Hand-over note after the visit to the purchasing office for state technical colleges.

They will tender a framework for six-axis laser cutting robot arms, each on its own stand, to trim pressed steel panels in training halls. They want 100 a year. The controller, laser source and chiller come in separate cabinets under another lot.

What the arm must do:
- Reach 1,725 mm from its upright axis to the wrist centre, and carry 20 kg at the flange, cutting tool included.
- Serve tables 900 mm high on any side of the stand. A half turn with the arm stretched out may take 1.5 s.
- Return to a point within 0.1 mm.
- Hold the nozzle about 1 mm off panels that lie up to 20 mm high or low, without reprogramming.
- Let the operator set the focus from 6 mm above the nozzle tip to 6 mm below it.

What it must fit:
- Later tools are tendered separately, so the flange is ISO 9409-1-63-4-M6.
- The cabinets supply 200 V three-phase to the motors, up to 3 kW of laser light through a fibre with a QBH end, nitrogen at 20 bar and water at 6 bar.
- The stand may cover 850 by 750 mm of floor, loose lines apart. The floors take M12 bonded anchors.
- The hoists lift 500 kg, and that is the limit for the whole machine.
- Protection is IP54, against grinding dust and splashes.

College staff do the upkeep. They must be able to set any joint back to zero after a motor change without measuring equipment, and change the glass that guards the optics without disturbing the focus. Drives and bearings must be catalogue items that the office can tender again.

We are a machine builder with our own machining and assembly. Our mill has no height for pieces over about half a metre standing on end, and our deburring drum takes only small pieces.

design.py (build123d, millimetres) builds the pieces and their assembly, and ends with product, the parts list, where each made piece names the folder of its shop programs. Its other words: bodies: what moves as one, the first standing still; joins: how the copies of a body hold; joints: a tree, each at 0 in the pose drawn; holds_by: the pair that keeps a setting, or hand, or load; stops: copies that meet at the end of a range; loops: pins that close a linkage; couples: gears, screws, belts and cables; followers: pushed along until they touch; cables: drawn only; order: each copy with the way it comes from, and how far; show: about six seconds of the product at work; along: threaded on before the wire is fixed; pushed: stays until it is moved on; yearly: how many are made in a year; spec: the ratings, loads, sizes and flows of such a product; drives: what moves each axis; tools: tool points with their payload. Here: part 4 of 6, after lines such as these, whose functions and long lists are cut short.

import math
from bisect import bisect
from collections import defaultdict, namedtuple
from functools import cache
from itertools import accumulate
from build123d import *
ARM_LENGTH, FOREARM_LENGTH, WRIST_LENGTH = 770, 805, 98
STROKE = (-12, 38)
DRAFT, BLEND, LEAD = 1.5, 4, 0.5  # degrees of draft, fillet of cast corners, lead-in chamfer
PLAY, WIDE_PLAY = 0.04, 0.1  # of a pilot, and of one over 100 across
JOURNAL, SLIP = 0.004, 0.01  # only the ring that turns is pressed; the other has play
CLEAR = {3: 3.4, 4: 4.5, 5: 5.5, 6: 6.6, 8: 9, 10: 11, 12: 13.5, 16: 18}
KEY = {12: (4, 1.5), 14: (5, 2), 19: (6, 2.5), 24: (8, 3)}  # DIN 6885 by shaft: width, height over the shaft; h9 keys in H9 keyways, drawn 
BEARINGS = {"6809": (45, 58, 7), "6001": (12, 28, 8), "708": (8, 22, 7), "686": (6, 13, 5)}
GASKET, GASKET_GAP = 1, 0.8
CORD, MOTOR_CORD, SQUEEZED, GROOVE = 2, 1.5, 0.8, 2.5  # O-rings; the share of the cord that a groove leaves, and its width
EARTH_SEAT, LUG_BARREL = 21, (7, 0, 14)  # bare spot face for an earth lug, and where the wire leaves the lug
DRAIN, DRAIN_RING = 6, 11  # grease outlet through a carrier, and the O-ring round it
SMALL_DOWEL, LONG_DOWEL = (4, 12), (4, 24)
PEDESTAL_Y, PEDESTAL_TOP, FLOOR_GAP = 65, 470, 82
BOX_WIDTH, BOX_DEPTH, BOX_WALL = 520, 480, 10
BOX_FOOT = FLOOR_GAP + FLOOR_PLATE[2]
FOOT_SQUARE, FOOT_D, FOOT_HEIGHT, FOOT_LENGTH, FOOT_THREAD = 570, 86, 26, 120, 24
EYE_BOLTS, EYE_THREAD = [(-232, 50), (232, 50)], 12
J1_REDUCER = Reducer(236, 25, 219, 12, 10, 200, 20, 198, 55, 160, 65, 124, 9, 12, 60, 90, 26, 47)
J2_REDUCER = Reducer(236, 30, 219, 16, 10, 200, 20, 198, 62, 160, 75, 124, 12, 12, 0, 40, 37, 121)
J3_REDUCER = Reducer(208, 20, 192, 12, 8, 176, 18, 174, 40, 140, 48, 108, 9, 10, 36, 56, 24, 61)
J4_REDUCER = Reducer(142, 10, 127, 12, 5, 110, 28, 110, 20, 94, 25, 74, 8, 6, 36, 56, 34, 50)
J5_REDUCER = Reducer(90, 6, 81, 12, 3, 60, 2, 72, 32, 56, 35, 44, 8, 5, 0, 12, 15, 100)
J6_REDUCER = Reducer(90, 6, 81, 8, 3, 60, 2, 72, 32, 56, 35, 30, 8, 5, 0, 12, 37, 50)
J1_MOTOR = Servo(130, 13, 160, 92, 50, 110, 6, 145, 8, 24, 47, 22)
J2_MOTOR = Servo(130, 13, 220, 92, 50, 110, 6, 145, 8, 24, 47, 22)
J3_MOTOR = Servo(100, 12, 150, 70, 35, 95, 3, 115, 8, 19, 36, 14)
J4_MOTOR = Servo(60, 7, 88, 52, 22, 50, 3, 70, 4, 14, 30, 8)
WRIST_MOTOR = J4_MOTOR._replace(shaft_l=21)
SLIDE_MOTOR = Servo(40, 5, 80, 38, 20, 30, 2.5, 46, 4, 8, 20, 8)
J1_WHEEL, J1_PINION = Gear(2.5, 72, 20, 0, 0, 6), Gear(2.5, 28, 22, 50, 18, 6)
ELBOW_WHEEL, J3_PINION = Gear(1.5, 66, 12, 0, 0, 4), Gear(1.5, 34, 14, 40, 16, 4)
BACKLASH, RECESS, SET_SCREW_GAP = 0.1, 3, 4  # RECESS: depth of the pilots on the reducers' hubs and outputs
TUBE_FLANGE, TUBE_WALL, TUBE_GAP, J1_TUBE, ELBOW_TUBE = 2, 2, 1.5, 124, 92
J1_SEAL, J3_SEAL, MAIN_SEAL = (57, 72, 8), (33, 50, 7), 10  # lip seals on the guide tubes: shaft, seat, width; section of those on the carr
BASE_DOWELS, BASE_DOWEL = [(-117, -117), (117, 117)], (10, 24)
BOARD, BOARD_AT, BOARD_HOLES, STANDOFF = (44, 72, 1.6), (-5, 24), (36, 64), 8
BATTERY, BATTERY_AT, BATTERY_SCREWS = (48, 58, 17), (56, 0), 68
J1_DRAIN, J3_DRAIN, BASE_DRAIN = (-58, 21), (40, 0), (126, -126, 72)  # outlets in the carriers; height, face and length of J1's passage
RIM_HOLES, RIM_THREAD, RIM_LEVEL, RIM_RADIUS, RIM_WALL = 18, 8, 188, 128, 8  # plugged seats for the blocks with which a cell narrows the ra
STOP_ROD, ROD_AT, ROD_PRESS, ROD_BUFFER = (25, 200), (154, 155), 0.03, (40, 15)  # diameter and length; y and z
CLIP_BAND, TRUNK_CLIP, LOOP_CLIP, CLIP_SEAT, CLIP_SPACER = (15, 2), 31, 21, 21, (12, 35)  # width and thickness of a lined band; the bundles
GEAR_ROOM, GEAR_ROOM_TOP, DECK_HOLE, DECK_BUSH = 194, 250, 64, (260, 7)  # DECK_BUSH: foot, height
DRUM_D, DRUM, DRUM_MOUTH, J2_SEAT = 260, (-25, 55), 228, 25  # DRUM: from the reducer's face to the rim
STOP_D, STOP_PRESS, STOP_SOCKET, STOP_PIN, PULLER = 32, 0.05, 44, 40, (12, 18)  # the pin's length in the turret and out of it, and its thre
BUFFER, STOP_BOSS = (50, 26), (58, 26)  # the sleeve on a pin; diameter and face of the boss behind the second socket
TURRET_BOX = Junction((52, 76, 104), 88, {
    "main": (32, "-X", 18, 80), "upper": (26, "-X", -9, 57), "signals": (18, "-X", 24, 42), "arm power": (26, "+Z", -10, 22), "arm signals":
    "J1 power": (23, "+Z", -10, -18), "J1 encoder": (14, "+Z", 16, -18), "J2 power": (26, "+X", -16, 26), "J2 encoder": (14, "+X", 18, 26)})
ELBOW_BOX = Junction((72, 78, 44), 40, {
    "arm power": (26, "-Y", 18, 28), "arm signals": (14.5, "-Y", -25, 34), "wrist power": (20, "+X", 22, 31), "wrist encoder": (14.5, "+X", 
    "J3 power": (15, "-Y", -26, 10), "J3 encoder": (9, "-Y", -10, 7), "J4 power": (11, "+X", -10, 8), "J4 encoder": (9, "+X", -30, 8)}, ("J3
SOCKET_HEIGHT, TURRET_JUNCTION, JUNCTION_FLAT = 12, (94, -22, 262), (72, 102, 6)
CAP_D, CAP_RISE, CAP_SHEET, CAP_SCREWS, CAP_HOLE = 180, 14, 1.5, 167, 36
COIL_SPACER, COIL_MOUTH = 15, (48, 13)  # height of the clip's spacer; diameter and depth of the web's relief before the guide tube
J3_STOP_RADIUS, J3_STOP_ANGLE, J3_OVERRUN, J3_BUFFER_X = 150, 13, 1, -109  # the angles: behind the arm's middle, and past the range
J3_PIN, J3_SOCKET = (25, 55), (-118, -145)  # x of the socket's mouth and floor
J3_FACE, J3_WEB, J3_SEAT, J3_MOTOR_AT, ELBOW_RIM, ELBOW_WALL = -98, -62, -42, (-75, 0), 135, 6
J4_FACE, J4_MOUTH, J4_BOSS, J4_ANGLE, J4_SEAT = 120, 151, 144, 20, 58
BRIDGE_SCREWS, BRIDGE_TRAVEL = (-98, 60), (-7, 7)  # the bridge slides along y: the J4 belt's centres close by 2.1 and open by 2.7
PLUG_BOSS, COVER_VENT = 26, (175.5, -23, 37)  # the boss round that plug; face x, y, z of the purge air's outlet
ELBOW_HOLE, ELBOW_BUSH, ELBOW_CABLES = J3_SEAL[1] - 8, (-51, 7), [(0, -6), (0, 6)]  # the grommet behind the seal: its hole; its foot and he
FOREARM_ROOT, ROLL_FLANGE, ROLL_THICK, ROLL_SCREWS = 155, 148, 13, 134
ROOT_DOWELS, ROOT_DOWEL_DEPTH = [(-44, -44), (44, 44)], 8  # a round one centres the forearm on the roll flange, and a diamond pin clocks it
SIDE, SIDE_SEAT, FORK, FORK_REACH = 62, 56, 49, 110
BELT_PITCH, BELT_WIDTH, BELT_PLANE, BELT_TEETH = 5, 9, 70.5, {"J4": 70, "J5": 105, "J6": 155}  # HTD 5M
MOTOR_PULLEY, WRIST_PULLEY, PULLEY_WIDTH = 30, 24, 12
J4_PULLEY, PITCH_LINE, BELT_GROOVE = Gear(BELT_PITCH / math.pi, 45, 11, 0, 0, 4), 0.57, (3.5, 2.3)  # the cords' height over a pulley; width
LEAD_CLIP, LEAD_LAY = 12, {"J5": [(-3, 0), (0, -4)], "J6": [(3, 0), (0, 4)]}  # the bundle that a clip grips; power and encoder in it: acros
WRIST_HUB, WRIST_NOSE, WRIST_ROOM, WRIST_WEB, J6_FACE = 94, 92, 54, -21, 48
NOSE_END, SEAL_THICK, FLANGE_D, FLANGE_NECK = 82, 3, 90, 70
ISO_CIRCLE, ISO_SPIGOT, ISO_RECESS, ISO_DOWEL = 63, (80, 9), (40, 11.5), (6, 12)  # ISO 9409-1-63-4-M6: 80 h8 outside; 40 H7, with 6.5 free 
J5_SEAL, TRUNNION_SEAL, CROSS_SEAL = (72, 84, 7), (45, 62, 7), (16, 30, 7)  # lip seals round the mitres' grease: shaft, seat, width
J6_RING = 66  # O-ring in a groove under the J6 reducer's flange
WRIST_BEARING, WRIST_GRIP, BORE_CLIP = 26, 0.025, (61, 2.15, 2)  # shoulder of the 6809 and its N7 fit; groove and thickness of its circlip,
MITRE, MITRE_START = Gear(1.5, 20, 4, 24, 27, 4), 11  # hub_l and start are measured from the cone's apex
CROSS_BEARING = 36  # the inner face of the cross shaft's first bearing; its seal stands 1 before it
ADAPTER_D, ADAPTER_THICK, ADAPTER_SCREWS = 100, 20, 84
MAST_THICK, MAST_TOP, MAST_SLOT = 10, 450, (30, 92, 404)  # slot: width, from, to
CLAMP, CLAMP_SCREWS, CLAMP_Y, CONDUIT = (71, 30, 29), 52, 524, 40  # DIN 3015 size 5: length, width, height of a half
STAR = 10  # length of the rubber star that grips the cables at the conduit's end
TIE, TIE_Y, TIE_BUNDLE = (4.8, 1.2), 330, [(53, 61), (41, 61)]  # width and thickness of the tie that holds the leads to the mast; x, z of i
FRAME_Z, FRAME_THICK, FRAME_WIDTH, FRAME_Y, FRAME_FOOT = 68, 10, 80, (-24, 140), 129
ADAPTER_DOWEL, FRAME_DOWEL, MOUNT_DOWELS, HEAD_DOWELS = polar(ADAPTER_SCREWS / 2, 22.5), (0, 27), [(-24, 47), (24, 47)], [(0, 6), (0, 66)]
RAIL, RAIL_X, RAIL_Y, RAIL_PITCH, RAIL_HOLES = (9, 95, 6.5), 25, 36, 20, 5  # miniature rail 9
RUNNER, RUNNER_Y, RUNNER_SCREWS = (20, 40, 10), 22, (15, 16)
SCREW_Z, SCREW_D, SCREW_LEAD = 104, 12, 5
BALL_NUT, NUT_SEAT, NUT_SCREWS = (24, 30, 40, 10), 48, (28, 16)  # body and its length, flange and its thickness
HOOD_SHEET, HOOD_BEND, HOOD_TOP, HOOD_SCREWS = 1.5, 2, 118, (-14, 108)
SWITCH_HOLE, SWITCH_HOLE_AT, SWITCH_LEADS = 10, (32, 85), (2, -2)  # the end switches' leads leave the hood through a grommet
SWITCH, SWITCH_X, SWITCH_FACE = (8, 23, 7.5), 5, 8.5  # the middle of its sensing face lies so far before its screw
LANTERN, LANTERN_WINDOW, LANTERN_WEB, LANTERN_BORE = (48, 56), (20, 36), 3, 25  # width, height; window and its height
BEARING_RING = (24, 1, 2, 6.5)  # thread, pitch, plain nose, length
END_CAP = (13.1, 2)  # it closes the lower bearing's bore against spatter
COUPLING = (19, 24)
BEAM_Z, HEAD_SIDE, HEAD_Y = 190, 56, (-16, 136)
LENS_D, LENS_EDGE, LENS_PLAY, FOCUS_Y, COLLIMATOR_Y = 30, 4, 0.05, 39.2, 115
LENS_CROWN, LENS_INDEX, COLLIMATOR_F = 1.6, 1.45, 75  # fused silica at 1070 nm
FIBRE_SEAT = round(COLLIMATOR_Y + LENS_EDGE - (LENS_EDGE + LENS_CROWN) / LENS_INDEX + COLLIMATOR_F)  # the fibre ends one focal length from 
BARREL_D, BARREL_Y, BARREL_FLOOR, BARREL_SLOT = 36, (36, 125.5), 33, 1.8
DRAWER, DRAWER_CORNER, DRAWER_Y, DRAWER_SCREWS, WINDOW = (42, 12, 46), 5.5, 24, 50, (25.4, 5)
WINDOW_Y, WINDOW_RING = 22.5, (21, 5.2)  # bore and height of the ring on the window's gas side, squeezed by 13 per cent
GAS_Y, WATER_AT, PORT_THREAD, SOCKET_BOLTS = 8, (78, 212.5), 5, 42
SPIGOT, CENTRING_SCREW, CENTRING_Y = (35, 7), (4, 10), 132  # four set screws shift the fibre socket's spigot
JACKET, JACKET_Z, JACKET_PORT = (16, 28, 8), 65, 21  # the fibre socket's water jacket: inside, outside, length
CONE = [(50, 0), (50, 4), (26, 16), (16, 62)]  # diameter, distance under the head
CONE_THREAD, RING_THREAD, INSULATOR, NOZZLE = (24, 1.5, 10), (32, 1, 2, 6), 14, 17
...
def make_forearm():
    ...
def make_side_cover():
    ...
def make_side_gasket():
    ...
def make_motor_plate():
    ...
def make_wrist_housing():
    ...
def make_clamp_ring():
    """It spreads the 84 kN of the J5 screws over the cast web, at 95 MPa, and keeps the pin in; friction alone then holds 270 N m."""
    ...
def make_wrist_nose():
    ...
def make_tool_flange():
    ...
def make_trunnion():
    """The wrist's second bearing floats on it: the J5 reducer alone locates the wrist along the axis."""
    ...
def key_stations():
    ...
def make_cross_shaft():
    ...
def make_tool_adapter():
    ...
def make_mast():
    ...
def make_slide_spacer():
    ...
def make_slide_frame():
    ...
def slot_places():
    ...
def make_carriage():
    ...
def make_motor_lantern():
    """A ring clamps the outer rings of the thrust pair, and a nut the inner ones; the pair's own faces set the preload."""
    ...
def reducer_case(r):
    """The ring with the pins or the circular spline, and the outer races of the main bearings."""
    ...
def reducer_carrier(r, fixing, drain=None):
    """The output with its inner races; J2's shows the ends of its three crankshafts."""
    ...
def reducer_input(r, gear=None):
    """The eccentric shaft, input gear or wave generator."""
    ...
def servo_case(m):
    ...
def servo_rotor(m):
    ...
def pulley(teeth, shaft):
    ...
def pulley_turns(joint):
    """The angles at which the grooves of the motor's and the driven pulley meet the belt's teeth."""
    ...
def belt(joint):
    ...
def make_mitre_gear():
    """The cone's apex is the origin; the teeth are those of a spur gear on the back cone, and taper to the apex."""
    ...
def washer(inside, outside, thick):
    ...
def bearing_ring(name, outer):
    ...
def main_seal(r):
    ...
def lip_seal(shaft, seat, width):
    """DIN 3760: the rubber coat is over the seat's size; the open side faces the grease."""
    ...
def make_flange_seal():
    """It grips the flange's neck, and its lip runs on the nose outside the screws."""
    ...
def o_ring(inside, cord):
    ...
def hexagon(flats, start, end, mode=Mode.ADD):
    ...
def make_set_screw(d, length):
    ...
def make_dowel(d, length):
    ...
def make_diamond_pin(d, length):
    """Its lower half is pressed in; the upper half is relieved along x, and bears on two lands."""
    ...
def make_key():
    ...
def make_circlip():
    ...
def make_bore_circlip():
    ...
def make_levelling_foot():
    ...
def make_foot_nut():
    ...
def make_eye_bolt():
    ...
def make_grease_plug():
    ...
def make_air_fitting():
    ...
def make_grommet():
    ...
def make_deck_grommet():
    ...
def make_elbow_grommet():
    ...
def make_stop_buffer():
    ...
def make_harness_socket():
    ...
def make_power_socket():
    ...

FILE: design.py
def make_earth_lug():
    x, _, height = LUG_BARREL
    with BuildPart() as lug:
        rod("Z", 9, 0, EARTH_SCREW.grip)
        block((0, x), (-2, 2), (1, EARTH_SCREW.grip))
        rod("Z", 5.5, 1, height, (x, 0))
        rod("Z", 3.5, height - 8, height, (x, 0), mode=SUBTRACT)
        clearance(EARTH_SCREW)
    return lug.part


def make_standoff():
    with BuildPart() as standoff:
        hexagon(5.5, 0, STANDOFF)
        rod("Z", 3, -3, 0)
        rod("Z", 3, 2, STANDOFF, mode=SUBTRACT)
    return standoff.part


def make_backup_battery():
    width, length, height = BATTERY
    with BuildPart() as pack:
        pad(WORLD, 12, BATTERY_SCREWS + 8, 3, 3)
        pad(WORLD, width, length, 2, height / 2)
        rod("Y", 14.5, 3 - length / 2, length / 2 - 3, *[(k * 15, height - 7.25) for k in (-1, 0, 1)])
        clearance(BATTERY_FIXING)
    return pack.part


def flanged_box(size, fixing):
    """A flange reaches from its middle to 5 past its screws."""
    width, length, height = size
    xs, ys, (level, *_) = zip(*(s.position for s in fixing.spots))
    with BuildPart() as box:
        pad(WORLD, width, length, 4, height)
        chamfer(box.edges().group_by(Axis.Z)[-1], 1.5)
        pad(Pos(0, (max(ys) + min(0, *ys)) / 2, level), max(width / 2, 2 * max(xs) + 12), max(ys) - min(0, *ys) + 10, 4, -fixing.grip)
        clearance(fixing)
    return box.part


def socket_place(box, name):
    """The foot of a junction's socket, with z toward its plug."""
    (width, length, height), (_, side, *at) = box.size, box.sockets[name]
    return facing(side, {"-X": -width / 2, "+X": width / 2, "-Y": -length / 2, "+Z": height}[side], *at)


def socket_height(box, name):
    return SOCKET_HEIGHT / 2 if name in box.glands else SOCKET_HEIGHT


def junction(box, fixing):
    with BuildPart() as part:
        add(flanged_box(box.size, fixing))
        for name, (d, *_) in box.sockets.items():
            height = socket_height(box, name)
            with Locations(socket_place(box, name)):  # each socket with the locking ring of its plug, or a gland with its nut
                add(spun([(0, 0), (d - 3, 0), (d - 3, 3), (d, 3), (d, height - 1), (d - 2, height), (0, height)]))
    return part.part


def cable_clip(d):
    """Its two tabs lie on z = 0, round the screw that draws it shut."""
    (width, thick), centre = CLIP_BAND, (clip_reach(d), CLIP_BAND[1] / 2)
    with BuildPart() as clip:
        rod("Z", width, 0, thick)
        block((0, centre[0]), (-width / 2, width / 2), (0, thick))
        rod("Y", d + 2 * thick, -width / 2, width / 2, centre)
        rod("Y", d, -width, width, centre, mode=SUBTRACT)
        clearance(CLIP_FIXING)
    return clip.part


def make_cable_tie():
    (width, thick), inner = TIE, MAST_SLOT[0] / 2
    with BuildPart() as tie:
        with BuildSketch(Plane.XZ.offset(-TIE_Y)):
            held = Polygon((inner, MAST_FRONT), (inner, ADAPTER_THICK), (ADAPTER_D / 2, ADAPTER_THICK), *TIE_BUNDLE, align=None)
            offset(amount=thick)
            add(held, mode=SUBTRACT)
        extrude(amount=width / 2, both=True)
    return tie.part


def make_clamp_half():
    length, width, height = CLAMP
    with BuildPart() as half:
        pad(WORLD, length, width, 6, height)
        rod("Y", CONDUIT, -width, width, (0, height), mode=SUBTRACT)
        clearance(CLAMP_FIXING.at(Pos(0, 0, 2 * height) * FLIP), 6)
    return half.part


def make_rail():
    width, length, height = RAIL
    with BuildPart() as rail:
        Box(*RAIL, align=UP)
        for way in (-1, 1):
            block((way * (width / 2 - 0.8), way * width), (-length, length), (3.5, 5.3), mode=SUBTRACT)
        clearance(RAIL_FIXING, height)
    return rail.part


def make_runner():
    width, length, height = RUNNER
    with BuildPart() as runner:
        block((-width / 2, width / 2), (-length / 2, length / 2), (2, height))
        Box(RAIL[0] + 0.1, length, RAIL[2] + 0.05, align=UP, mode=SUBTRACT)
        for way in (-1, 1):
            block((way * (RAIL[0] / 2 - 0.75), way * (RAIL[0] / 2 + 1)), (-length / 2, length / 2), (3.55, 5.25))
        tapped(RUNNER_FIXING, 4)
    return runner.part


def make_ball_screw():
    """It stands along z at the slide's own heights."""
    upper, lower, tail = BEARINGS["708"][0] - SLIP / 2, BEARINGS["686"][0] + JOURNAL, SLIDE_MOTOR.shaft
    (shoulder, _, nut), end = THRUST_Y, LANTERN_Y + LANTERN_WINDOW[1] - 2
    with BuildPart() as screw:
        turned("Z", [(0, FRAME_Y[0] + 2), (lower - 1, FRAME_Y[0] + 2), (lower, FRAME_Y[0] + 2.5), (lower, STROKE[0] + 1), (SCREW_D, STROKE[0] + 1), (SCREW_D, LANTERN_Y - 2), (tail + 3, LANTERN_Y - 2), (tail + 3, shoulder),
                     (upper, shoulder), (upper, nut - 1), (tail, nut - 1), (tail, end), (0, end)])
    return screw.part


def make_ball_nut():
    d, length, flange, thick = BALL_NUT
    with BuildPart() as nut:
        turned("Z", [(SCREW_D + 0.1, -length), (d - 1, -length), (d - PLAY, LEAD - length), (d - PLAY, 0), (flange, 0), (flange, thick), (SCREW_D + 0.1, thick)])
        Box(flange, d + 6, 4 * length, mode=Mode.INTERSECT)
        clearance(NUT_FIXING)
    return nut.part


def make_lock_nut():
    with BuildPart() as nut:
        rod("Z", 10, 0, 1)
        hexagon(12, 1, 6)
        Hole(4)
    return nut.part


def threaded_ring(size, seat):
    """Its plain nose reaches past the thread's run-out to what lies in the seat."""
    d, _, nose, length = size
    with BuildPart() as part:
        turned("Z", [(seat - 4, 0), (seat - 0.5, 0), (seat - 0.5, nose), (d, nose), (d, length), (seat - 4, length)])
        block((-d, d), (-1.5, 1.5), (length - 1.5, length), mode=SUBTRACT)
    return part.part


def make_end_switch():
    with BuildPart() as switch:
        Box(*SWITCH, align=UP)
        clearance(SWITCH_FIXING, 5)
    return switch.part


def make_lens():
    with BuildPart() as lens:
        with BuildSketch(Plane.XZ):
            with BuildLine():
                crown = ThreePointArc((LENS_D / 2 - 3, LENS_EDGE), (LENS_D / 4 - 1.5, LENS_EDGE + 0.75 * LENS_CROWN), (0, LENS_EDGE + LENS_CROWN))
                Polyline(crown @ 1, (0, 0), (LENS_D / 2, 0), (LENS_D / 2, LENS_EDGE), crown @ 0)
            make_face()
        revolve(axis=Axis.Z)
    return lens.part


def make_fibre_socket():
    """Its spigot has play: the set screws shift it until the beam is central in the nozzle, and the flange's screws then clamp it."""
    (inside, outside, length), seat = JACKET, FIBRE_SEAT - HEAD_Y[1]
    with BuildPart() as socket:
        pad(WORLD, HEAD_SIDE - 2, HEAD_SIDE - 2, 4, FIBRE_FIXING.grip)
        turned("Z", [(0, -SPIGOT[1]), (SPIGOT[0], -SPIGOT[1]), (SPIGOT[0], 0), (48, 0), (48, 50), (44, 52), (44, 74), (34, 80), (34, 96), (16, 98), (0, 98)])
        turned("Z", [(0, -SPIGOT[1]), (20, -SPIGOT[1]), (20, seat), (10, seat), (10, 98), (0, 98)], mode=SUBTRACT)
        turned("Z", grid(outside - inside, length, ((inside + outside) / 2, JACKET_Z)), mode=SUBTRACT)
        holes([place * Pos(0, 0, 2) for place in JACKET_PORTS], 10, 2)
        holes(JACKET_PORTS, PORT_THREAD, JACKET_PORT - outside / 2 + 1)
        holes(FIBRE_FIXING.spots, FIBRE_FIXING.d + BARREL_D - SPIGOT[0], FIBRE_FIXING.grip)
    return socket.part


def make_pressure_ring():
    """It grips in the drawer and keeps the window there; its round nose rides up the lead-ins."""
    inside, height = WINDOW_RING
    with BuildPart() as seal:
        add(washer(inside, WINDOW[0] + 0.4, height))
        fillet(seal.edges().group_by(Axis.Z)[0], 1)
    return seal.part


def make_insulator():
    with BuildPart() as part:
        turned("Z", [(7, -6), (12, -6), (12, 0), (CONE[-1][0], 0), (13.5, INSULATOR), (8, INSULATOR), (8, INSULATOR - 6), (7, INSULATOR - 6)])
    return part.part


def make_nozzle():
    with BuildPart() as nozzle:
        turned("Z", [(6, -4), (8, -4), (8, 0), (13, 0), (12, 4), (4, NOZZLE), (1.5, NOZZLE), (1.5, NOZZLE - 2)])
    return nozzle.part


# ---- Where each copy goes, and in what order

PLACES, BODIES = defaultdict(list), defaultdict(list)


def spot(place, *xyz):
    return [round(v, 3) for v in (place * Pos(*(xyz or (0, 0, 0)))).position]


def way(place, *xyz):
    return [round(v, 6) for v in ((place * Pos(*(xyz or (0, 0, 1)))).position - place.position)]


def named(piece, link, *places):
    """Notes copies of a piece on a moving body, and gives their names."""
    names = [f"{piece}-{len(PLACES[piece]) + k + 1}" for k in range(len(places))]
    PLACES[piece] += places
    BODIES[link] += names
    return names


def put(names, toward=None, travel=60, **more):
    return {"put": names, **({"from": toward, "travel": travel} if toward else {}), **more}


def fit(piece, link, place, travel=60):
    """A piece that comes in from its own +z side, or from its -z side if travel is negative."""
    return put(named(piece, link, place), way(place, 0, 0, math.copysign(1, travel)), abs(travel))


def tighten(s, link, place, travel=70):
    spots = s.at(place).spots
    return put(named(f"Screw M{s.d}x{s.length}", link, *spots), way(spots[0]), s.length + travel)


def sideways(s, head, link, place, lift):
    """A screw under an overhang: it comes in from the side, lift over its seat."""
    (name,) = named(f"Screw M{s.d}x{s.length}", link, place * head)
    return {"put": [name], "path": [way(place, 0, 0, lift), way(place, head.position.X / 2, head.position.Y / 2, 0)]}


def group(name, steps, toward=None, travel=60, **more):
    return {"group": name, "steps": steps}, put([f"@{name}"], toward, travel, **more)


def reducer(joint, case, carrier, shaft):
    """Each of the three is a body and a place."""
    return named(f"{joint} reducer case", *case) + named(f"{joint} reducer carrier", *carrier) + named(f"{joint} reducer input", *shaft)


def stretched(piece, link, place):
    return put(named(piece, link, place), in_place="opened")  # the O-ring is stretched over a collar into its groove


def sealed(r, link, place):
    ring_step = stretched(f"O-ring {r.pilot}", link, place * Pos(0, 0, 8 + GROOVE / 2))
    return [ring_step, fit(f"Lip seal {r.out}", link, place * Pos(0, 0, -r.body_l), -40)] if r.od > 200 else [ring_step]


def servo(name, link, place, rotor, turn=0):
    return named(f"{name} motor", link, place) + named(f"{name} motor rotor", rotor, place * Rot(0, 0, turn))


def motor_ring(m, link, place):
    return fit(f"Motor O-ring {m.pilot}", link, place * Pos(0, 0, SQUEEZED * MOTOR_CORD / 2))


def earth(link, place, travel):
    return [fit("Earth lug", link, place, travel), tighten(EARTH_SCREW, link, place, travel)]


def loop_clip(link, seat):
    return [fit("Clip spacer", link, seat, 100), fit("Loop clip", link, seat * ON_SPACER), tighten(SPACER_FIXING, link, seat)]


def bearing(name, inner, outer, place):
    return named(f"Bearing {name} inner", inner, place) + named(f"Bearing {name} outer", outer, place)


def set_screw(d, length, shaft, link, place):
    """It bears on the key."""
    return fit(f"Set screw M{d}x{length}", link, place * facing("+X", shaft / 2 + KEY[shaft][1] + length), 30)


def geared_motor(joint, m, gear, link, place, case, reach):
    """A motor with its pinion, whose end lies reach from the flange; a tooth gap faces the wheel."""
    x, y, _ = (place.inverse() * case).position
    turn = math.degrees(math.atan2(y, x)) + 180 / gear.teeth + 180
    seat, rotor = place * Rot(0, 0, turn) * Pos(0, 0, reach) * FLIP, f"{joint} rotor"
    return [put(servo(joint, link, place, rotor, turn)), motor_ring(m, link, place), fit(f"{joint} pinion", rotor, seat, -70), set_screw(gear.screw, gear.screw + 4, m.shaft, rotor, seat * Pos(0, 0, gear.face + SET_SCREW_GAP))]


def hollow_reducer(joint, r, tube_name, wheel_name, gear, case, carrier, turn=0):
    """The tube goes in before the wheel, while a ring anvil still reaches the carrier's back."""
    shaft = case[1] * Rot(0, 0, turn)
    seat, foot = shaft * Pos(0, 0, r.hub_l - RECESS), carrier[1] * Pos(0, 0, -r.out_l)
    tube = [put(named(tube_name, carrier[0], foot)), stretched(f"Tube O-ring {tube_d(r)}", carrier[0], foot * Pos(0, 0, TUBE_FLANGE + GROOVE / 2))]
    return [put(reducer(joint, case, carrier, (f"{joint} input", shaft))), *group(f"{joint} tube", tube, way(foot, 0, 0, -1), 150), *sealed(r, *case),
            fit(wheel_name, f"{joint} input", seat), tighten(wheel_screws(gear, r), f"{joint} input", seat)]


def drain_ring(link, seat):
    return fit("Drain O-ring", link, seat * Pos(0, 0, -SQUEEZED * MOTOR_CORD / 2), 90)


def dowel(size, level, at):
    return fit("Dowel {}x{}".format(*size), "tool", TOOL * Pos(*at, level - SMALL_DOWEL[1] / 2))


def pin_pair(size, link, place, level, points):
    """A dowel, and a diamond pin that is relieved toward it."""
    first, second = (Vector(*p, level - size[1] / 2) for p in points)
    return [fit("Dowel {}x{}".format(*size), link, place * Pos(first)), fit("Diamond pin {}x{}".format(*size), link, place * Plane(second, first - second).location)]


def pinned(piece, link, place, *pins):
    """Its pins are pressed in on the bench, where it lies on the anvil."""
    return group(f"pinned {piece.lower()}", [put(named(piece, link, place)), *pins], way(place))


def wrist_pulley(joint):
    return FOREARM * BELT_DRIVE[joint] * Pos(belt_span(joint), 0, BELT_PLANE - SIDE_SEAT) * Rot(0, 0, pulley_turns(joint)[1])


def belt_drive(joint, driven):
    place, turn = FOREARM * BELT_DRIVE[joint], pulley_turns(joint)[0]
    plane = place * Pos(0, 0, BELT_PLANE - SIDE_SEAT)
    return [*group(f"{joint} drive", [
        put(servo("Wrist", "forearm", place * Rot(0, 0, 180), f"{joint} rotor", turn + 180)),
        fit("Motor plate", "forearm", place),
        tighten(motor_screws(WRIST_MOTOR, 1.2), "forearm", place),
        fit("Motor pulley", f"{joint} rotor", plane * Rot(0, 0, turn)),
        set_screw(4, 8, WRIST_MOTOR.shaft, f"{joint} rotor", plane * Rot(0, 0, turn))], way(place), 160),
        tighten(MOTOR_PLATE_FIXING, "forearm", place),
        fit("Wrist pulley", driven, wrist_pulley(joint)),
        set_screw(4, 8, J5_REDUCER.hub, driven, wrist_pulley(joint)),
        put(named(f"{joint} belt", "forearm", plane), in_place="wound")]  # laid over the pulleys with the motor slid in, and then tensioned


def conduit_clamp(link, place, *between):
    return [fit("Conduit clamp half", link, place), *between, fit("Conduit clamp half", link, place * Pos(0, 0, 2 * CLAMP[2]) * FLIP, -60)]


CROSS = wrist_pulley("J6") * Pos(0, 0, -BELT_PLANE)
J5_INPUT = wrist_pulley("J5") * Pos(0, 0, SIDE - BELT_PLANE)
_, LEAN_Y, LEAN_Z = way(WRIST.inverse() * CROSS, 1, 0, 0)
J6_MITRE = WRIST * Rot(0, 0, math.degrees(math.atan2(LEAN_Y, LEAN_Z)) + 180 / MITRE.teeth)
J4_TURNS, J4_PLANE = pulley_turns("J4"), J4_FACE - J4_REDUCER.hub_l + RECESS - J4_PULLEY.face / 2
J4_BELT = ELBOW * Pos(*J4_MOTOR_AT, J4_PLANE) * Rot(0, 0, J4_ANGLE + 180)
PANEL = BASE * CONNECTORS
SLIDE_AXIS, BEAM_AXIS = TOOL * facing("+Y", 0, 0, SCREW_Z), TOOL * facing("+Y", 0, 0, BEAM_Z)
UNDER_HEAD = TOOL * facing("-Y", HEAD_Y[0], 0, BEAM_Z)
JACKET_IN, JACKET_OUT = (FIBRE_PLACE * place for place in JACKET_PORTS)
WALLS = [PEDESTAL * Rot(0, 0, a) * facing("-Y", BOX_WALL - size / 2, 0, BOX_FOOT) for a, size in ((0, BOX_DEPTH), (180, BOX_DEPTH), (90, BOX_WIDTH), (270, BOX_WIDTH))]
TOP, BOTTOM = [0, 0, 1], [0, 0, -1]

ORDER = [
    # The pedestal is welded, then drilled, ground on top and painted, before anything else goes on.
    put(named("Floor plate", "ground", PEDESTAL * Pos(0, 0, FLOOR_GAP))),
    put(named("Rib", "ground", *[wall * Rot(0, 90, 0) * Pos(0, 0, -BOX_WALL / 2) for wall in WALLS]), TOP),
    put(named("Front wall", "ground", *WALLS[:2]), TOP, 400),
    put(named("Side wall", "ground", *WALLS[2:]), TOP, 400),
    fit("Top plate", "ground", BASE),
    put(named("Levelling foot", "ground", *[PEDESTAL * Pos(*p) for p in grid(FOOT_SQUARE, FOOT_SQUARE)]), BOTTOM),

    put(named("Foot nut", "ground", *[PEDESTAL * Pos(*p, BOX_FOOT) for p in grid(FOOT_SQUARE, FOOT_SQUARE)]), TOP, 30),
    put(named("Eye bolt", "ground", *[BASE * Pos(*p) for p in EYE_BOLTS]), TOP),
    put(named("Dowel 10x24", "ground", *[BASE * Pos(*p, -BASE_DOWEL[1] / 2 - 2) for p in BASE_DOWELS]), TOP),
    # J1: the reducer goes into the turret, and the base onto its carrier.
    *group("column", [
        put(named("Turret", "turret", TURRET)),
        fit(f"Lip seal {J1_SEAL[0]}", "turret", TURRET * facing("-Z", GEAR_ROOM_TOP + J1_SEAL[2]), 70),
        *group("J1 gear", hollow_reducer("J1", J1_REDUCER, "J1 guide tube", "J1 wheel", J1_WHEEL, ("turret", TURRET * J1_CASE), ("ground", BASE * J1_CARRIER)), BOTTOM, 120),
        tighten(case_screws(J1_REDUCER), "turret", TURRET * J1_CASE),
        *group("base", [
            put(named("Base", "ground", BASE)),
            *(fit("Rim plug", "ground", BASE * place, 30) for place in RIM_SEATS),
            put(named("Rod buffer", "ground", *[BASE * facing(side, way * LUG_GAP / 2, *ROD_AT) for side, way in (("+X", -1), ("-X", 1))]), TOP),
            fit("Stop shuttle", "shuttle", BASE * Pos(0, *ROD_AT)),
            fit("Stop rod", "ground", BASE * facing("+X", -STOP_ROD[1] / 2, *ROD_AT), -220),
            drain_ring("ground", BASE * J1_DRAIN_SEAT)], BOTTOM, 120),
        tighten(J1_OUTPUT, "ground", BASE * J1_CARRIER),
        fit("Trunk clip", "ground", BASE * TRUNK_CLIP_PLACE, 130),
        tighten(CLIP_FIXING, "ground", BASE * TRUNK_CLIP_PLACE, 130),
        *earth("ground", BASE * BASE_EARTH, 130)], TOP, 100),
    *(sideways(BASE_SCREWS, head, "ground", BASE, 60) for head in BASE_SCREWS.spots),
    fit("Deck grommet", "turret", TURRET * Pos(0, 0, DECK_BUSH[0]), 30),
    *(fit("Grease plug", "ground", BASE * place) for place in (BASE_PORT, J1_OUTLET)),
    *(fit("Grease plug", "turret", TURRET * place) for place in (J1_INLET, *J2_PORTS)),
    fit("Connector gasket", "ground", PANEL * Pos(0, 0, -GASKET_GAP)),
    *group("connectors", [
        put(named("Connector plate", "ground", PANEL)),
        fit("Harness socket", "ground", PANEL * SIGNAL_PLACE),
        tighten(SOCKET_FIXING, "ground", PANEL * SIGNAL_PLACE),
        fit("Power socket", "ground", PANEL * POWER_PLACE),
        tighten(POWER_FIXING, "ground", PANEL * POWER_PLACE),
        *earth("ground", PANEL * PLATE_EARTH, 40),
        put(named("Standoff", "ground", *[PANEL * BOARD_PLACE * Pos(*p, -STANDOFF) for p in grid(*BOARD_HOLES)]), way(PANEL * BOARD_PLACE)),
        fit("Backup board", "ground", PANEL * BOARD_PLACE),
        tighten(BOARD_SCREWS, "ground", PANEL * BOARD_PLACE),
        fit("Backup battery", "ground", PANEL * BATTERY_PLACE),
        tighten(BATTERY_FIXING, "ground", PANEL * BATTERY_PLACE)], way(PANEL), 80),
    tighten(CONNECTOR_SCREWS, "ground", PANEL),
    *group("J1 drive", geared_motor("J1", J1_MOTOR, J1_PINION, "turret", TURRET * J1_DRIVE, TURRET * J1_CASE, J1_MOTOR.shaft_l + 1), TOP, 400),
    tighten(motor_screws(J1_MOTOR), "turret", TURRET * J1_DRIVE),
    fit("Harness junction", "turret", TURRET * JUNCTIONS["turret"], 400),
    tighten(TURRET_BOX_FIXING, "turret", TURRET * JUNCTIONS["turret"]),
    *loop_clip("turret", TURRET * DECK_CLIP_SEAT),
    fit("Harness guard", "turret", TURRET * GUARD_PLACE, 100),
    tighten(GUARD_FIXING, "turret", TURRET * GUARD_PLACE),
    # J2
    *(step for place in on("-X", DRUM[0], STOP_POINTS) for step in (fit("Stop pin", "turret", TURRET * place, 200), fit("Stop buffer", "turret", TURRET * place * Pos(0, 0, STOP_PIN - BUFFER[1] - 1), 200))),
    *group("J2 gear", [put(reducer("J2", ("turret", TURRET * J2_CASE), ("arm", ARM * J2_CARRIER), ("J2 rotor", TURRET * J2_CASE))), *sealed(J2_REDUCER, "turret", TURRET * J2_CASE)], way(TURRET, -1, 0, 0), 200),
    tighten(case_screws(J2_REDUCER), "turret", TURRET * J2_CASE),
    *group("J2 drive", [put(servo("J2", "turret", TURRET * J2_DRIVE, "J2 rotor")), motor_ring(J2_MOTOR, "turret", TURRET * J2_DRIVE)], way(TURRET, 1, 0, 0), 200),
    tighten(motor_screws(J2_MOTOR), "turret", TURRET * J2_DRIVE),
    *group("pinned lower arm", [
        put(named("Lower arm", "arm", ARM)),
        fit("Dowel {}x{}".format(*J3_PIN), "arm", ARM * facing("+X", J3_SOCKET[1], *J3_PIN_AT)),
        fit("Rod buffer", "arm", ARM * facing("+X", J3_BUFFER_X, *J3_PIN_AT))], way(ARM, -1, 0, 0), 200),
    tighten(J2_OUTPUT, "arm", ARM * J2_CARRIER),
    *earth("arm", ARM * ARM_EARTH, 90),
    *loop_clip("arm", ARM * ARM_CLIP_SEAT),
    drain_ring("arm", ARM * J3_DRAIN_SEAT),
    fit("Grease plug", "arm", ARM * J3_OUTLET),
    # J3 and J4 are built into the elbow on the bench.
    *group("elbow", [
        put(named("Elbow housing", "elbow", ELBOW)),
        fit(f"Lip seal {J3_SEAL[0]}", "elbow", ELBOW * facing("-X", J3_WEB + J3_SEAL[2])),
        *group("J3 gear", hollow_reducer("J3", J3_REDUCER, "Elbow guide tube", "Elbow wheel", ELBOW_WHEEL, ("elbow", ELBOW * J3_CASE), ("arm", ARM * J3_CARRIER)), way(ELBOW, -1, 0, 0), 100),
        tighten(case_screws(J3_REDUCER), "elbow", ELBOW * J3_CASE),
        *group("J4 gear", hollow_reducer("J4", J4_REDUCER, "J4 guide tube", "J4 pulley", J4_PULLEY, ("elbow", ELBOW * J4_CASE), ("forearm", FOREARM * J4_CARRIER), 180 - J4_TURNS[1]), way(ELBOW), 120),
        tighten(case_screws(J4_REDUCER), "elbow", ELBOW * J4_CASE),
        *group("J3 drive", geared_motor("J3", J3_MOTOR, J3_PINION, "elbow", ELBOW * J3_DRIVE, ELBOW * J3_CASE, J3_MOTOR.shaft_l), way(ELBOW, 1, 0, 0), 240),
        tighten(motor_screws(J3_MOTOR), "elbow", ELBOW * J3_DRIVE),
        *group("J4 drive", [
            put(servo("J4", "elbow", ELBOW * J4_DRIVE, "J4 rotor", J4_ANGLE + J4_TURNS[0] + 90)),
            fit("Motor bridge", "elbow", ELBOW),
            tighten(motor_screws(J4_MOTOR), "elbow", ELBOW * J4_DRIVE),
            fit("Motor pulley", "J4 rotor", J4_BELT * Rot(0, 0, J4_TURNS[0])),
            set_screw(4, 8, J4_MOTOR.shaft, "J4 rotor", J4_BELT * Rot(0, 0, J4_TURNS[0]))], path=[way(ELBOW, 0, BRIDGE_TRAVEL[0], 0), way(ELBOW, 120, 0, 0)]),
        put(named("J4 belt", "elbow", J4_BELT), in_place="wound"),  # slid onto the pulleys with the bridge slack, and then tensioned
        tighten(BRIDGE_FIXING, "elbow", ELBOW),
        fit("Elbow junction", "elbow", ELBOW * JUNCTIONS["elbow"]),
        tighten(ELBOW_BOX_FIXING, "elbow", ELBOW * JUNCTIONS["elbow"]),
        *pinned("Roll flange", "forearm", FOREARM * Pos(0, 0, ROLL_Z), *pin_pair(ISO_DOWEL, "forearm", FOREARM, FOREARM_ROOT, ROOT_DOWELS)),
        tighten(J4_OUTPUT, "forearm", FOREARM * J4_CARRIER)], way(ELBOW, 1, 0, 0), 120),
    tighten(J3_OUTPUT, "arm", ARM * J3_CARRIER),
    fit("Forearm", "forearm", FOREARM),
    *(sideways(ROOT_SCREWS, head, "forearm", FOREARM, 50) for head in ROOT_SCREWS.spots),
    # The wrist housing is set in the fork; its bearing follows through the cheek, and then J6, once the screws of J5 are tight.
    *group("wrist", [
        put(named("Wrist housing", "wrist", WRIST)),
        fit("Diamond pin 6x12", "wrist", WRIST * J5_PIN_SEAT * Pos(0, 0, ISO_DOWEL[1] / 2) * FLIP),
        fit(f"Lip seal {J5_SEAL[0]}", "wrist", WRIST * facing("+X", -WRIST_HUB / 2), -30),
        *(fit("Grease plug", "wrist", WRIST * place) for place in WRIST_PORTS)], way(FOREARM), 150),
    put(reducer("J5", ("forearm", FOREARM * J5_CASE), ("wrist", WRIST * J5_CARRIER), ("J5 input", J5_INPUT)), way(J5_INPUT)),
    tighten(J5_SCREWS, "forearm", FOREARM * J5_CASE),
    fit("Clamp ring", "wrist", WRIST * facing("+X", WRIST_WEB), 110),
    tighten(J5_OUTPUT, "wrist", WRIST * J5_CARRIER),
    put(bearing("6809", "forearm", "wrist", WRIST * facing("+X", WRIST_BEARING)), way(WRIST, 1, 0, 0)),
    fit("Bore circlip", "wrist", WRIST * facing("+X", WRIST_BEARING + BEARINGS["6809"][2] + 0.05)),
    fit(f"Lip seal {TRUNNION_SEAL[0]}", "wrist", WRIST * facing("-X", WRIST_HUB / 2), -40),
    fit(f"O-ring {J6_RING}", "wrist", WRIST * Pos(0, 0, J6_FACE - SQUEEZED * CORD / 2)),
    *group("J6 gear", [
        put(reducer("J6", ("wrist", WRIST * J6_CASE), ("tool", TOOL * Pos(0, 0, -WRIST_LENGTH) * J6_CASE), ("J6 input", J6_MITRE * J6_CASE))),
        fit("Mitre gear", "J6 input", J6_MITRE, -40),
        set_screw(4, 4, J6_REDUCER.hub, "J6 input", J6_MITRE * Pos(0, 0, MITRE.hub_l - 6))], way(WRIST), 60),
    fit("Wrist nose", "wrist", WRIST),
    tighten(NOSE_SCREWS, "wrist", WRIST * J6_CASE),
    *group("flange", [
        put(named("Tool flange", "tool", TOOL)),
        fit("Diamond pin 6x12", "tool", TOOL * Rot(0, 0, 90) * Pos(ISO_CIRCLE / 2, 0, -ISO_DOWEL[1] / 2)),
        fit("Flange seal", "tool", WRIST * Pos(0, 0, NOSE_END), -20)], way(TOOL), 40),
    tighten(J6_OUTPUT, "tool", TOOL * Pos(0, 0, -WRIST_LENGTH) * J6_CASE),
    *group("cross shaft", [
        put(named("Trunnion", "forearm", FOREARM * TRUNNION)),
        *group("shaft and bearing", [
            put(named("Cross shaft", "cross shaft", CROSS)),
            put(bearing("6001", "cross shaft", "forearm", CROSS * Pos(0, 0, CROSS_BEARING)), way(CROSS), 80)], way(CROSS, 0, 0, -1), 80),
        put(bearing("6001", "cross shaft", "forearm", CROSS * Pos(0, 0, SIDE) * FLIP), way(CROSS)),
        put(named("Circlip", "cross shaft", CROSS * Pos(0, 0, SIDE + 0.05)), way(CROSS), 30),
        fit(f"Lip seal {CROSS_SEAL[0]}", "forearm", CROSS * Pos(0, 0, CROSS_BEARING - 1) * FLIP, 40),
        put(named("Key", "cross shaft", *[CROSS * facing("+X", 6 + KEY[12][1] - KEY[12][0], 0, z) for z in key_stations()]), way(CROSS, 1, 0, 0)),
        fit("Mitre gear", "cross shaft", CROSS, -40),
        set_screw(4, 4, J6_REDUCER.hub, "cross shaft", CROSS * Pos(0, 0, MITRE.hub_l - 6))], way(CROSS), 80),
    tighten(TRUNNION_SCREWS, "forearm", FOREARM * TRUNNION),
    # The wrist leads' coil goes into the forearm at its root; its clip comes through the window of the J6 motor.
    fit("Coil spacer", "forearm", FOREARM * FOREARM_CLIP_SEAT, 130),
    put(named("Lead clip", "forearm", FOREARM * FOREARM_CLIP_SEAT * ON_COIL_SPACER), path=[way(FOREARM, *leg) for leg in ((20, 0, 0), (0, 0, 85), (120, 0, 0))]),
    tighten(COIL_FIXING, "forearm", FOREARM * FOREARM_CLIP_SEAT, 100),
    *belt_drive("J5", "J5 input"),
    *belt_drive("J6", "cross shaft"),
    # The harness is drawn in, and the covers go on.
    fit("Coil spacer", "arm", ARM * COIL * COIL_CLIP_SEAT),
    fit("Loop clip", "arm", ARM * COIL * COIL_CLIP_SEAT * ON_COIL_SPACER),
    tighten(COIL_FIXING, "arm", ARM * COIL * COIL_CLIP_SEAT),
    put(named("Elbow grommet", "elbow", ELBOW * facing("+X", ELBOW_BUSH[0])), path=[way(ELBOW, *leg) for leg in ((30, 0, 0), (0, 10, -78), (126, 0, 0), (0, 0, 16), (80, 0, 0))]),  # under the J4 motor
    fit("Clip spacer", "elbow", ELBOW * ELBOW_CLIP_SEAT, 40),
    put(named("Lead clip", "elbow", ELBOW * ELBOW_CLIP_SEAT * ON_SPACER), path=[way(ELBOW, *leg) for leg in ((20, 0, 0), (0, 16, 27), (180, 0, 0))]),  # beside the J4 motor
    tighten(SPACER_FIXING, "elbow", ELBOW * ELBOW_CLIP_SEAT, 160),
    *(step for place in SIDE_COVERS for step in (fit("Side gasket", "forearm", FOREARM * place * Pos(0, 0, -GASKET_GAP)), fit("Side cover", "forearm", FOREARM * place, 25), tighten(SIDE_FIXING, "forearm", FOREARM * place))),
    fit("Elbow gasket", "elbow", ELBOW * facing("+X", ELBOW_RIM)),
    put(named("Elbow cover", "elbow", ELBOW), way(ELBOW, 1, 0, 0)),
    tighten(COVER_FIXING, "elbow", ELBOW),
    *(fit("Grease plug", "elbow", ELBOW * place) for place in (ELBOW_PORT, J3_INLET)),
    fit("Air fitting", "elbow", ELBOW * PURGE_PORT),
    fit("Vent plug", "elbow", ELBOW * facing("+X", *COVER_VENT)),
    *(step for cap, place in zip(("Arm cap", "Coil cap"), CAPS) for step in (fit("Cap gasket", "arm", ARM * place * Pos(0, 0, -GASKET_GAP)), fit(cap, "arm", ARM * place), tighten(CAP_FIXING, "arm", ARM * place))),
    fit("Grommet", "arm", ARM * CAPS[0] * Pos(0, 0, CAP_RISE), 20),
    fit("Conduit plate", "elbow", ELBOW * PLATE_PLACE),
    tighten(PLATE_FIXING, "elbow", ELBOW * PLATE_PLACE),
    *(step for link, place in (("turret", TURRET * GUARD_PLACE * GUARD_CLAMP_PLACE), *(("arm", ARM * p) for p in ARM_CLAMPS), ("elbow", ELBOW * PLATE_PLACE * PLATE_CLAMP))
      for step in (*conduit_clamp(link, place), tighten(CLAMP_FIXING, link, place))),
    # Adapter and slide
    *pinned("Tool adapter", "tool", TOOL, dowel(LONG_DOWEL, ADAPTER_THICK, ADAPTER_DOWEL)),
    tighten(ISO_SCREWS, "tool", TOOL),
    fit("Mast", "tool", TOOL),
    *pinned("Slide spacer", "tool", TOOL, dowel(SMALL_DOWEL, FRAME_Z, FRAME_DOWEL)),
    tighten(SPACER_SCREWS, "tool", TOOL),
    fit("Slide frame", "tool", TOOL),
    tighten(FRAME_FIXING, "tool", TOOL),
    *(step for place in SWITCHES for step in (fit("End switch", "tool", TOOL * place), tighten(SWITCH_FIXING, "tool", TOOL * place))),
    *(step for place in RAILS for step in (fit("Rail", "tool", TOOL * place), tighten(RAIL_FIXING, "tool", TOOL * place))),
    put(named("Rail runner", "carriage", *[TOOL * place for place in RUNNERS]), way(SLIDE_AXIS), 100),
    *pinned("Carriage", "carriage", TOOL, *pin_pair(SMALL_DOWEL, "carriage", TOOL, SHUTTER_Z, MOUNT_DOWELS)),
    *(tighten(RUNNER_FIXING, "carriage", TOOL * place) for place in RUNNERS),
    put(bearing("686", "ball screw", "tool", SLIDE_AXIS * Pos(0, 0, FRAME_Y[0] + 3)), way(SLIDE_AXIS, 0, 0, -1)),
    put(named("Ball screw", "ball screw", SLIDE_AXIS) + named("Ball nut", "carriage", TOOL * NUT_PLACE), way(SLIDE_AXIS), 180),
    fit("End cap", "tool", SLIDE_AXIS * Pos(0, 0, FRAME_Y[0]), -30),
    tighten(NUT_FIXING, "carriage", TOOL * NUT_PLACE),
    *group("lantern", [
        put(named("Motor lantern", "tool", TOOL)),
        *(put(bearing("708", "ball screw", "tool", SLIDE_AXIS * Pos(0, 0, y)), way(SLIDE_AXIS)) for y in THRUST_Y[:2])], way(SLIDE_AXIS), 60),
    tighten(LANTERN_FIXING, "tool", TOOL),
    fit("Lock nut", "ball screw", SLIDE_AXIS * Pos(0, 0, THRUST_Y[2])),
    fit("Bearing ring", "tool", SLIDE_AXIS * Pos(0, 0, THRUST_Y[2])),
    fit("Coupling", "ball screw", SLIDE_AXIS * Pos(0, 0, LANTERN_Y + LANTERN_WINDOW[1] - COUPLING[1] / 2)),
    put(servo("Slide", "tool", TOOL * SLIDE_DRIVE, "ball screw"), way(SLIDE_AXIS)),
    tighten(motor_screws(SLIDE_MOTOR), "tool", TOOL * SLIDE_DRIVE),
    fit("Switch grommet", "tool", TOOL * facing("+Y", HOOD_TOP, *SWITCH_HOLE_AT), 20),
    fit("Slide hood", "tool", TOOL, 80),
    *(tighten(s, "tool", TOOL) for s in HOOD_FIXINGS),
    put(named("Slot wiper", "tool", *[TOOL * place for place in slot_places()]), way(TOOL)),
    fit("Slide shutter", "carriage", TOOL),
    *pinned("Head mount", "carriage", TOOL, *pin_pair(SMALL_DOWEL, "carriage", TOOL, HEAD_BACK, HEAD_DOWELS)),
    tighten(MOUNT_FIXING, "carriage", TOOL),

    # The head is built in clean air.
    *group("head", [
        put(named("Head body", "carriage", TOOL)),
        *group("optics", [
            put(named("Lens barrel", "barrel", BEAM_AXIS)),
            fit("Focusing lens", "barrel", BEAM_AXIS * Pos(0, 0, FOCUS_Y), 120),
            fit("Lens spacer", "barrel", BEAM_AXIS * Pos(0, 0, FOCUS_Y + LENS_EDGE), 120),
            fit("Collimating lens", "barrel", BEAM_AXIS * Pos(0, 0, COLLIMATOR_Y + LENS_EDGE) * FLIP, -60),
            fit("Lens ring", "barrel", BEAM_AXIS * Pos(0, 0, COLLIMATOR_Y + LENS_EDGE))], way(BEAM_AXIS), 120),
        fit("Dial O-ring", "carriage", TOOL * DIAL_PLACE * Pos(0, 0, -SQUEEZED * MOTOR_CORD / 2)),
        fit("Focus dial", "dial", TOOL * DIAL_PLACE),
        DIAL_CLAMP := tighten(DIAL_FIXING, "carriage", TOOL * DIAL_PLACE),
        fit("Fibre socket", "carriage", TOOL * FIBRE_PLACE),
        *(fit("Set screw M{}x{}".format(*CENTRING_SCREW), "carriage", TOOL * place * Pos(0, 0, (SPIGOT[0] - HEAD_SIDE) / 2 + CENTRING_SCREW[1]), 30) for place in CENTRING),
        tighten(FIBRE_FIXING, "carriage", TOOL * FIBRE_PLACE),
        fit("Drawer gasket", "carriage", TOOL * Pos(0, DRAWER_Y, HEAD_FRONT)),
        *group("drawer", [
            put(named("Window drawer", "carriage", TOOL)),
            fit("Protective window", "carriage", BEAM_AXIS * Pos(0, 0, WINDOW_Y), -30),
            fit("Pressure ring", "carriage", BEAM_AXIS * Pos(0, 0, (WINDOW_Y + DRAWER_Y - DRAWER[1] / 2 - WINDOW_RING[1]) / 2), -30)], way(TOOL), 70),
        tighten(DRAWER_FIXING, "carriage", TOOL),
        fit("Cone O-ring", "carriage", UNDER_HEAD * Pos(0, 0, -SQUEEZED * CORD / 2)),
        fit("Nozzle cone", "carriage", UNDER_HEAD),
        fit("Insulator", "carriage", UNDER_HEAD * Pos(0, 0, CONE[-1][1])),
        fit("Nozzle", "carriage", UNDER_HEAD * Pos(0, 0, CONE[-1][1] + INSULATOR)),
        *(fit("Elbow fitting", "carriage", TOOL * place, 20) for place in (*HEAD_PORTS, JACKET_IN, JACKET_OUT))], way(TOOL), 60),
    tighten(HEAD_FIXING, "carriage", TOOL),
    # The mast carries the conduit's last clamp.
    fit("Height preamplifier", "tool", TOOL * PREAMP_PLACE, 25),
    tighten(PREAMP_FIXING, "tool", TOOL * PREAMP_PLACE, 10),
    put(named("Cable tie", "tool", TOOL), in_place="tied"),
    fit("Mast beam", "tool", TOOL),
    tighten(BEAM_REAR, "tool", TOOL),
    fit("Hanger plate", "tool", TOOL),
    tighten(BEAM_FRONT, "tool", TOOL),
    fit("Line loop", "tool", TOOL),
    tighten(LOOP_FIXING, "tool", TOOL),
    fit("Clamp post", "tool", TOOL * Pos(0, CLAMP_Y, HANGER_FRONT)),
    *conduit_clamp("tool", TOOL * Pos(0, CLAMP_Y, BEAM_Z - CLAMP[2]), put(named("Cable star", "tool", TOOL * facing("-Y", CLAMP_Y - CLAMP[1] / 2 + STAR, 0, BEAM_Z)), way(TOOL))),
    fit("Clamp plate", "tool", TOOL * Pos(0, CLAMP_Y, BEAM_Z + CLAMP[2])),
    tighten(HEAD_CLAMP_FIXING, "tool", TOOL),
]


def copies(piece, shape):
    return [place * shape for place in PLACES[piece]]


if __name__ == "__main__":
    assembly = Compound(children=[
        *copies("Floor plate", make_floor_plate()),  # Floor plate
        *copies("Rib", make_rib()),  # Rib
        *copies("Front wall", make_front_wall()),  # Front wall
        *copies("Side wall", make_side_wall()),  # Side wall
        *copies("Top plate", make_top_plate()),  # Top plate
        *copies("Levelling foot", make_levelling_foot()),  # Levelling foot
        *copies("Foot nut", make_foot_nut()),  # Foot nut
        *copies("Eye bolt", make_eye_bolt()),  # Eye bolt
        *copies("Dowel 10x24", make_dowel(*BASE_DOWEL)),  # Dowel 10x24
        *copies("Turret", make_turret()),  # Turret
        *copies("Lip seal 57", lip_seal(*J1_SEAL)),  # Lip seal 57
        *copies("J1 guide tube", make_j1_guide_tube()),  # J1 guide tube
        *copies("Tube O-ring 57", o_ring(groove_d(J1_REDUCER.bore), CORD)),  # Tube O-ring 57
        *copies("J1 reducer case", reducer_case(J1_REDUCER)),  # J1 reducer case
        *copies("J1 reducer carrier", reducer_carrier(J1_REDUCER, J1_OUTPUT, J1_DRAIN)),  # J1 reducer carrier
        *copies("J1 reducer input", reducer_input(J1_REDUCER, J1_WHEEL)),  # J1 reducer input
        *copies("O-ring 200", o_ring(groove_d(J1_REDUCER.pilot), CORD)),  # O-ring 200
        *copies("Lip seal 160", lip_seal(*main_seal(J1_REDUCER))),  # Lip seal 160
        *copies("J1 wheel", make_j1_wheel()),  # J1 wheel
        *copies("Base", make_base()),  # Base
        *copies("Rod buffer", washer(STOP_ROD[0] - 0.4, *ROD_BUFFER)),  # Rod buffer
        *copies("Stop shuttle", make_stop_shuttle()),  # Stop shuttle
        *copies("Stop rod", make_dowel(*STOP_ROD)),  # Stop rod
        *copies("Rim plug", make_set_screw(RIM_THREAD, RIM_WALL)),  # Rim plug
        *copies("Trunk clip", cable_clip(TRUNK_CLIP)),  # Trunk clip
        *copies("Loop clip", cable_clip(LOOP_CLIP)),  # Loop clip
        *copies("Clip spacer", washer(CLEAR[CLIP_FIXING.d], *CLIP_SPACER)),  # Clip spacer
        *copies("Drain O-ring", o_ring(DRAIN_RING, MOTOR_CORD)),  # Drain O-ring
        *copies("Earth lug", make_earth_lug()),  # Earth lug
        *copies("Deck grommet", make_deck_grommet()),  # Deck grommet
        *copies("Grease plug", make_grease_plug()),  # Grease plug
        *copies("Connector gasket", make_connector_gasket()),  # Connector gasket
        *copies("Connector plate", make_connector_plate()),  # Connector plate
        *copies("Harness socket", make_harness_socket()),  # Harness socket
        *copies("Power socket", make_power_socket()),  # Power socket
        *copies("Standoff", make_standoff()),  # Standoff
        *copies("Backup board", make_backup_board()),  # Backup board
        *copies("Backup battery", make_backup_battery()),  # Backup battery
        *copies("Motor O-ring 110", o_ring(J1_MOTOR.pilot, MOTOR_CORD)),  # Motor O-ring 110
        *copies("J1 motor", servo_case(J1_MOTOR)),  # J1 motor
        *copies("J1 motor rotor", servo_rotor(J1_MOTOR)),  # J1 motor rotor
        *copies("J1 pinion", make_j1_pinion()),  # J1 pinion
        *copies("Set screw M6x10", make_set_screw(6, 10)),  # Set screw M6x10
        *copies("Harness junction", junction(TURRET_BOX, TURRET_BOX_FIXING)),  # Harness junction
        *copies("Harness guard", make_harness_guard()),  # Harness guard
        *copies("Stop pin", make_stop_pin()),  # Stop pin
        *copies("J2 reducer case", reducer_case(J2_REDUCER)),  # J2 reducer case
        *copies("J2 reducer carrier", reducer_carrier(J2_REDUCER, J2_OUTPUT)),  # J2 reducer carrier
        *copies("J2 reducer input", reducer_input(J2_REDUCER)),  # J2 reducer input
        *copies("J2 motor", servo_case(J2_MOTOR)),  # J2 motor
        *copies("J2 motor rotor", servo_rotor(J2_MOTOR)),  # J2 motor rotor
        *copies("Lower arm", make_lower_arm()),  # Lower arm
        *copies("Dowel 25x55", make_dowel(*J3_PIN)),  # Dowel 25x55
        *copies("Stop buffer", make_stop_buffer()),  # Stop buffer
        *copies("Elbow housing", make_elbow_housing()),  # Elbow housing
        *copies("Lip seal 33", lip_seal(*J3_SEAL)),  # Lip seal 33
        *copies("Elbow guide tube", make_elbow_guide_tube()),  # Elbow guide tube
        *copies("J4 guide tube", make_j4_guide_tube()),  # J4 guide tube
        *copies("Tube O-ring 33", o_ring(groove_d(J3_REDUCER.bore), CORD)),  # Tube O-ring 33
        *copies("J3 reducer case", reducer_case(J3_REDUCER)),  # J3 reducer case
        *copies("J3 reducer carrier", reducer_carrier(J3_REDUCER, J3_OUTPUT, J3_DRAIN)),  # J3 reducer carrier
        *copies("J3 reducer input", reducer_input(J3_REDUCER, ELBOW_WHEEL)),  # J3 reducer input
        *copies("O-ring 176", o_ring(groove_d(J3_REDUCER.pilot), CORD)),  # O-ring 176
        *copies("Lip seal 140", lip_seal(*main_seal(J3_REDUCER))),  # Lip seal 140
        *copies("Elbow wheel", make_elbow_wheel()),  # Elbow wheel
        *copies("J4 reducer case", reducer_case(J4_REDUCER)),  # J4 reducer case
        *copies("J4 reducer carrier", reducer_carrier(J4_REDUCER, J4_OUTPUT)),  # J4 reducer carrier
        *copies("J4 reducer input", reducer_input(J4_REDUCER, J4_PULLEY)),  # J4 reducer input
        *copies("O-ring 110", o_ring(groove_d(J4_REDUCER.pilot), CORD)),  # O-ring 110
        *copies("Motor O-ring 95", o_ring(J3_MOTOR.pilot, MOTOR_CORD)),  # Motor O-ring 95
        *copies("J3 motor", servo_case(J3_MOTOR)),  # J3 motor
        *copies("J3 motor rotor", servo_rotor(J3_MOTOR)),  # J3 motor rotor
        *copies("J3 pinion", make_j3_pinion()),  # J3 pinion
        *copies("Set screw M4x8", make_set_screw(4, 8)),  # Set screw M4x8
        *copies("Elbow junction", junction(ELBOW_BOX, ELBOW_BOX_FIXING)),  # Elbow junction
        *copies("J4 motor", servo_case(J4_MOTOR)),  # J4 motor
        *copies("J4 motor rotor", servo_rotor(J4_MOTOR)),  # J4 motor rotor
        *copies("J4 pulley", make_j4_pulley()),  # J4 pulley
        *copies("J4 belt", belt("J4")),  # J4 belt
        *copies("Motor bridge", make_motor_bridge()),  # Motor bridge
        *copies("Roll flange", make_roll_flange()),  # Roll flange
        *copies("Forearm", make_forearm()),  # Forearm
        *copies("Wrist housing", make_wrist_housing()),  # Wrist housing
        *copies("Lip seal 72", lip_seal(*J5_SEAL)),  # Lip seal 72
        *copies("Lip seal 45", lip_seal(*TRUNNION_SEAL)),  # Lip seal 45
        *copies("Lip seal 16", lip_seal(*CROSS_SEAL)),  # Lip seal 16
        *copies("O-ring 66", o_ring(J6_RING, CORD)),  # O-ring 66
        *copies("Clamp ring", make_clamp_ring()),  # Clamp ring
        *copies("Bore circlip", make_bore_circlip()),  # Bore circlip
        *copies("Bearing 6809 inner", bearing_ring("6809", outer=False)),  # Bearing 6809 inner
        *copies("Bearing 6809 outer", bearing_ring("6809", outer=True)),  # Bearing 6809 outer
        *copies("J5 reducer case", reducer_case(J5_REDUCER)),  # J5 reducer case
        *copies("J5 reducer carrier", reducer_carrier(J5_REDUCER, J5_OUTPUT)),  # J5 reducer carrier
        *copies("J5 reducer input", reducer_input(J5_REDUCER)),  # J5 reducer input
        *copies("J6 reducer case", reducer_case(J6_REDUCER)),  # J6 reducer case
        *copies("J6 reducer carrier", reducer_carrier(J6_REDUCER, J6_OUTPUT)),  # J6 reducer carrier
        *copies("J6 reducer input", reducer_input(J6_REDUCER)),  # J6 reducer input
        *copies("Mitre gear", make_mitre_gear()),  # Mitre gear
        *copies("Set screw M4x4", make_set_screw(4, 4)),  # Set screw M4x4
        *copies("Wrist nose", make_wrist_nose()),  # Wrist nose
        *copies("Tool flange", make_tool_flange()),  # Tool flange
        *copies("Flange seal", make_flange_seal()),  # Flange seal
        *copies("Trunnion", make_trunnion()),  # Trunnion
        *copies("Bearing 6001 inner", bearing_ring("6001", outer=False)),  # Bearing 6001 inner
        *copies("Bearing 6001 outer", bearing_ring("6001", outer=True)),  # Bearing 6001 outer
        *copies("Cross shaft", make_cross_shaft()),  # Cross shaft
        *copies("Circlip", make_circlip()),  # Circlip
        *copies("Key", make_key()),  # Key
        *copies("Wrist motor", servo_case(WRIST_MOTOR)),  # Wrist motor
        *copies("Wrist motor rotor", servo_rotor(WRIST_MOTOR)),  # Wrist motor rotor
        *copies("Motor plate", make_motor_plate()),  # Motor plate
        *copies("Motor pulley", pulley(MOTOR_PULLEY, WRIST_MOTOR.shaft)),  # Motor pulley
        *copies("Wrist pulley", pulley(WRIST_PULLEY, J5_REDUCER.hub)),  # Wrist pulley
        *copies("J5 belt", belt("J5")),  # J5 belt
        *copies("J6 belt", belt("J6")),  # J6 belt
        *copies("Side gasket", make_side_gasket()),  # Side gasket
        *copies("Side cover", make_side_cover()),  # Side cover
        *copies("Elbow gasket", make_elbow_gasket()),  # Elbow gasket
        *copies("Elbow cover", make_elbow_cover()),  # Elbow cover
        *copies("Air fitting", make_air_fitting()),  # Air fitting
        *copies("Vent plug", make_grease_plug()),  # Vent plug
        *copies("Cap gasket", make_cap_gasket()),  # Cap gasket
        *copies("Arm cap", make_arm_cap()),  # Arm cap
        *copies("Grommet", make_grommet()),  # Grommet
        *copies("Coil cap", make_coil_cap()),  # Coil cap
        *copies("Lead clip", cable_clip(LEAD_CLIP)),  # Lead clip
        *copies("Coil spacer", washer(CLEAR[CLIP_FIXING.d], CLIP_SPACER[0], COIL_SPACER)),  # Coil spacer
        *copies("Elbow grommet", make_elbow_grommet()),  # Elbow grommet
        *copies("Conduit plate", make_conduit_plate()),  # Conduit plate
        *copies("Conduit clamp half", make_clamp_half()),  # Conduit clamp half
        *copies("Dowel 6x12", make_dowel(*ISO_DOWEL)),  # Dowel 6x12
        *copies("Tool adapter", make_tool_adapter()),  # Tool adapter
        *copies("Dowel 4x24", make_dowel(*LONG_DOWEL)),  # Dowel 4x24
        *copies("Dowel 4x12", make_dowel(*SMALL_DOWEL)),  # Dowel 4x12
        *copies("Diamond pin 6x12", make_diamond_pin(*ISO_DOWEL)),  # Diamond pin 6x12
        *copies("Diamond pin 4x12", make_diamond_pin(*SMALL_DOWEL)),  # Diamond pin 4x12
        *copies("Mast", make_mast()),  # Mast
        *copies("Slide spacer", make_slide_spacer()),  # Slide spacer
        *copies("Slide frame", make_slide_frame()),  # Slide frame
        *copies("End switch", make_end_switch()),  # End switch
        *copies("Rail", make_rail()),  # Rail
        *copies("Rail runner", make_runner()),  # Rail runner
        *copies("Carriage", make_carriage()),  # Carriage
        *copies("Bearing 686 inner", bearing_ring("686", outer=False)),  # Bearing 686 inner
        *copies("Bearing 686 outer", bearing_ring("686", outer=True)),  # Bearing 686 outer
        *copies("End cap", make_dowel(*END_CAP)),  # End cap
        *copies("Ball screw", make_ball_screw()),  # Ball screw
        *copies("Ball nut", make_ball_nut()),  # Ball nut
        *copies("Motor lantern", make_motor_lantern()),  # Motor lantern
        *copies("Bearing 708 inner", bearing_ring("708", outer=False)),  # Bearing 708 inner
        *copies("Bearing 708 outer", bearing_ring("708", outer=True)),  # Bearing 708 outer
        *copies("Lock nut", make_lock_nut()),  # Lock nut
        *copies("Bearing ring", threaded_ring(BEARING_RING, BEARINGS["708"][1])),  # Bearing ring
        *copies("Coupling", washer(SLIDE_MOTOR.shaft, *COUPLING)),  # Coupling
        *copies("Slide motor", servo_case(SLIDE_MOTOR)),  # Slide motor
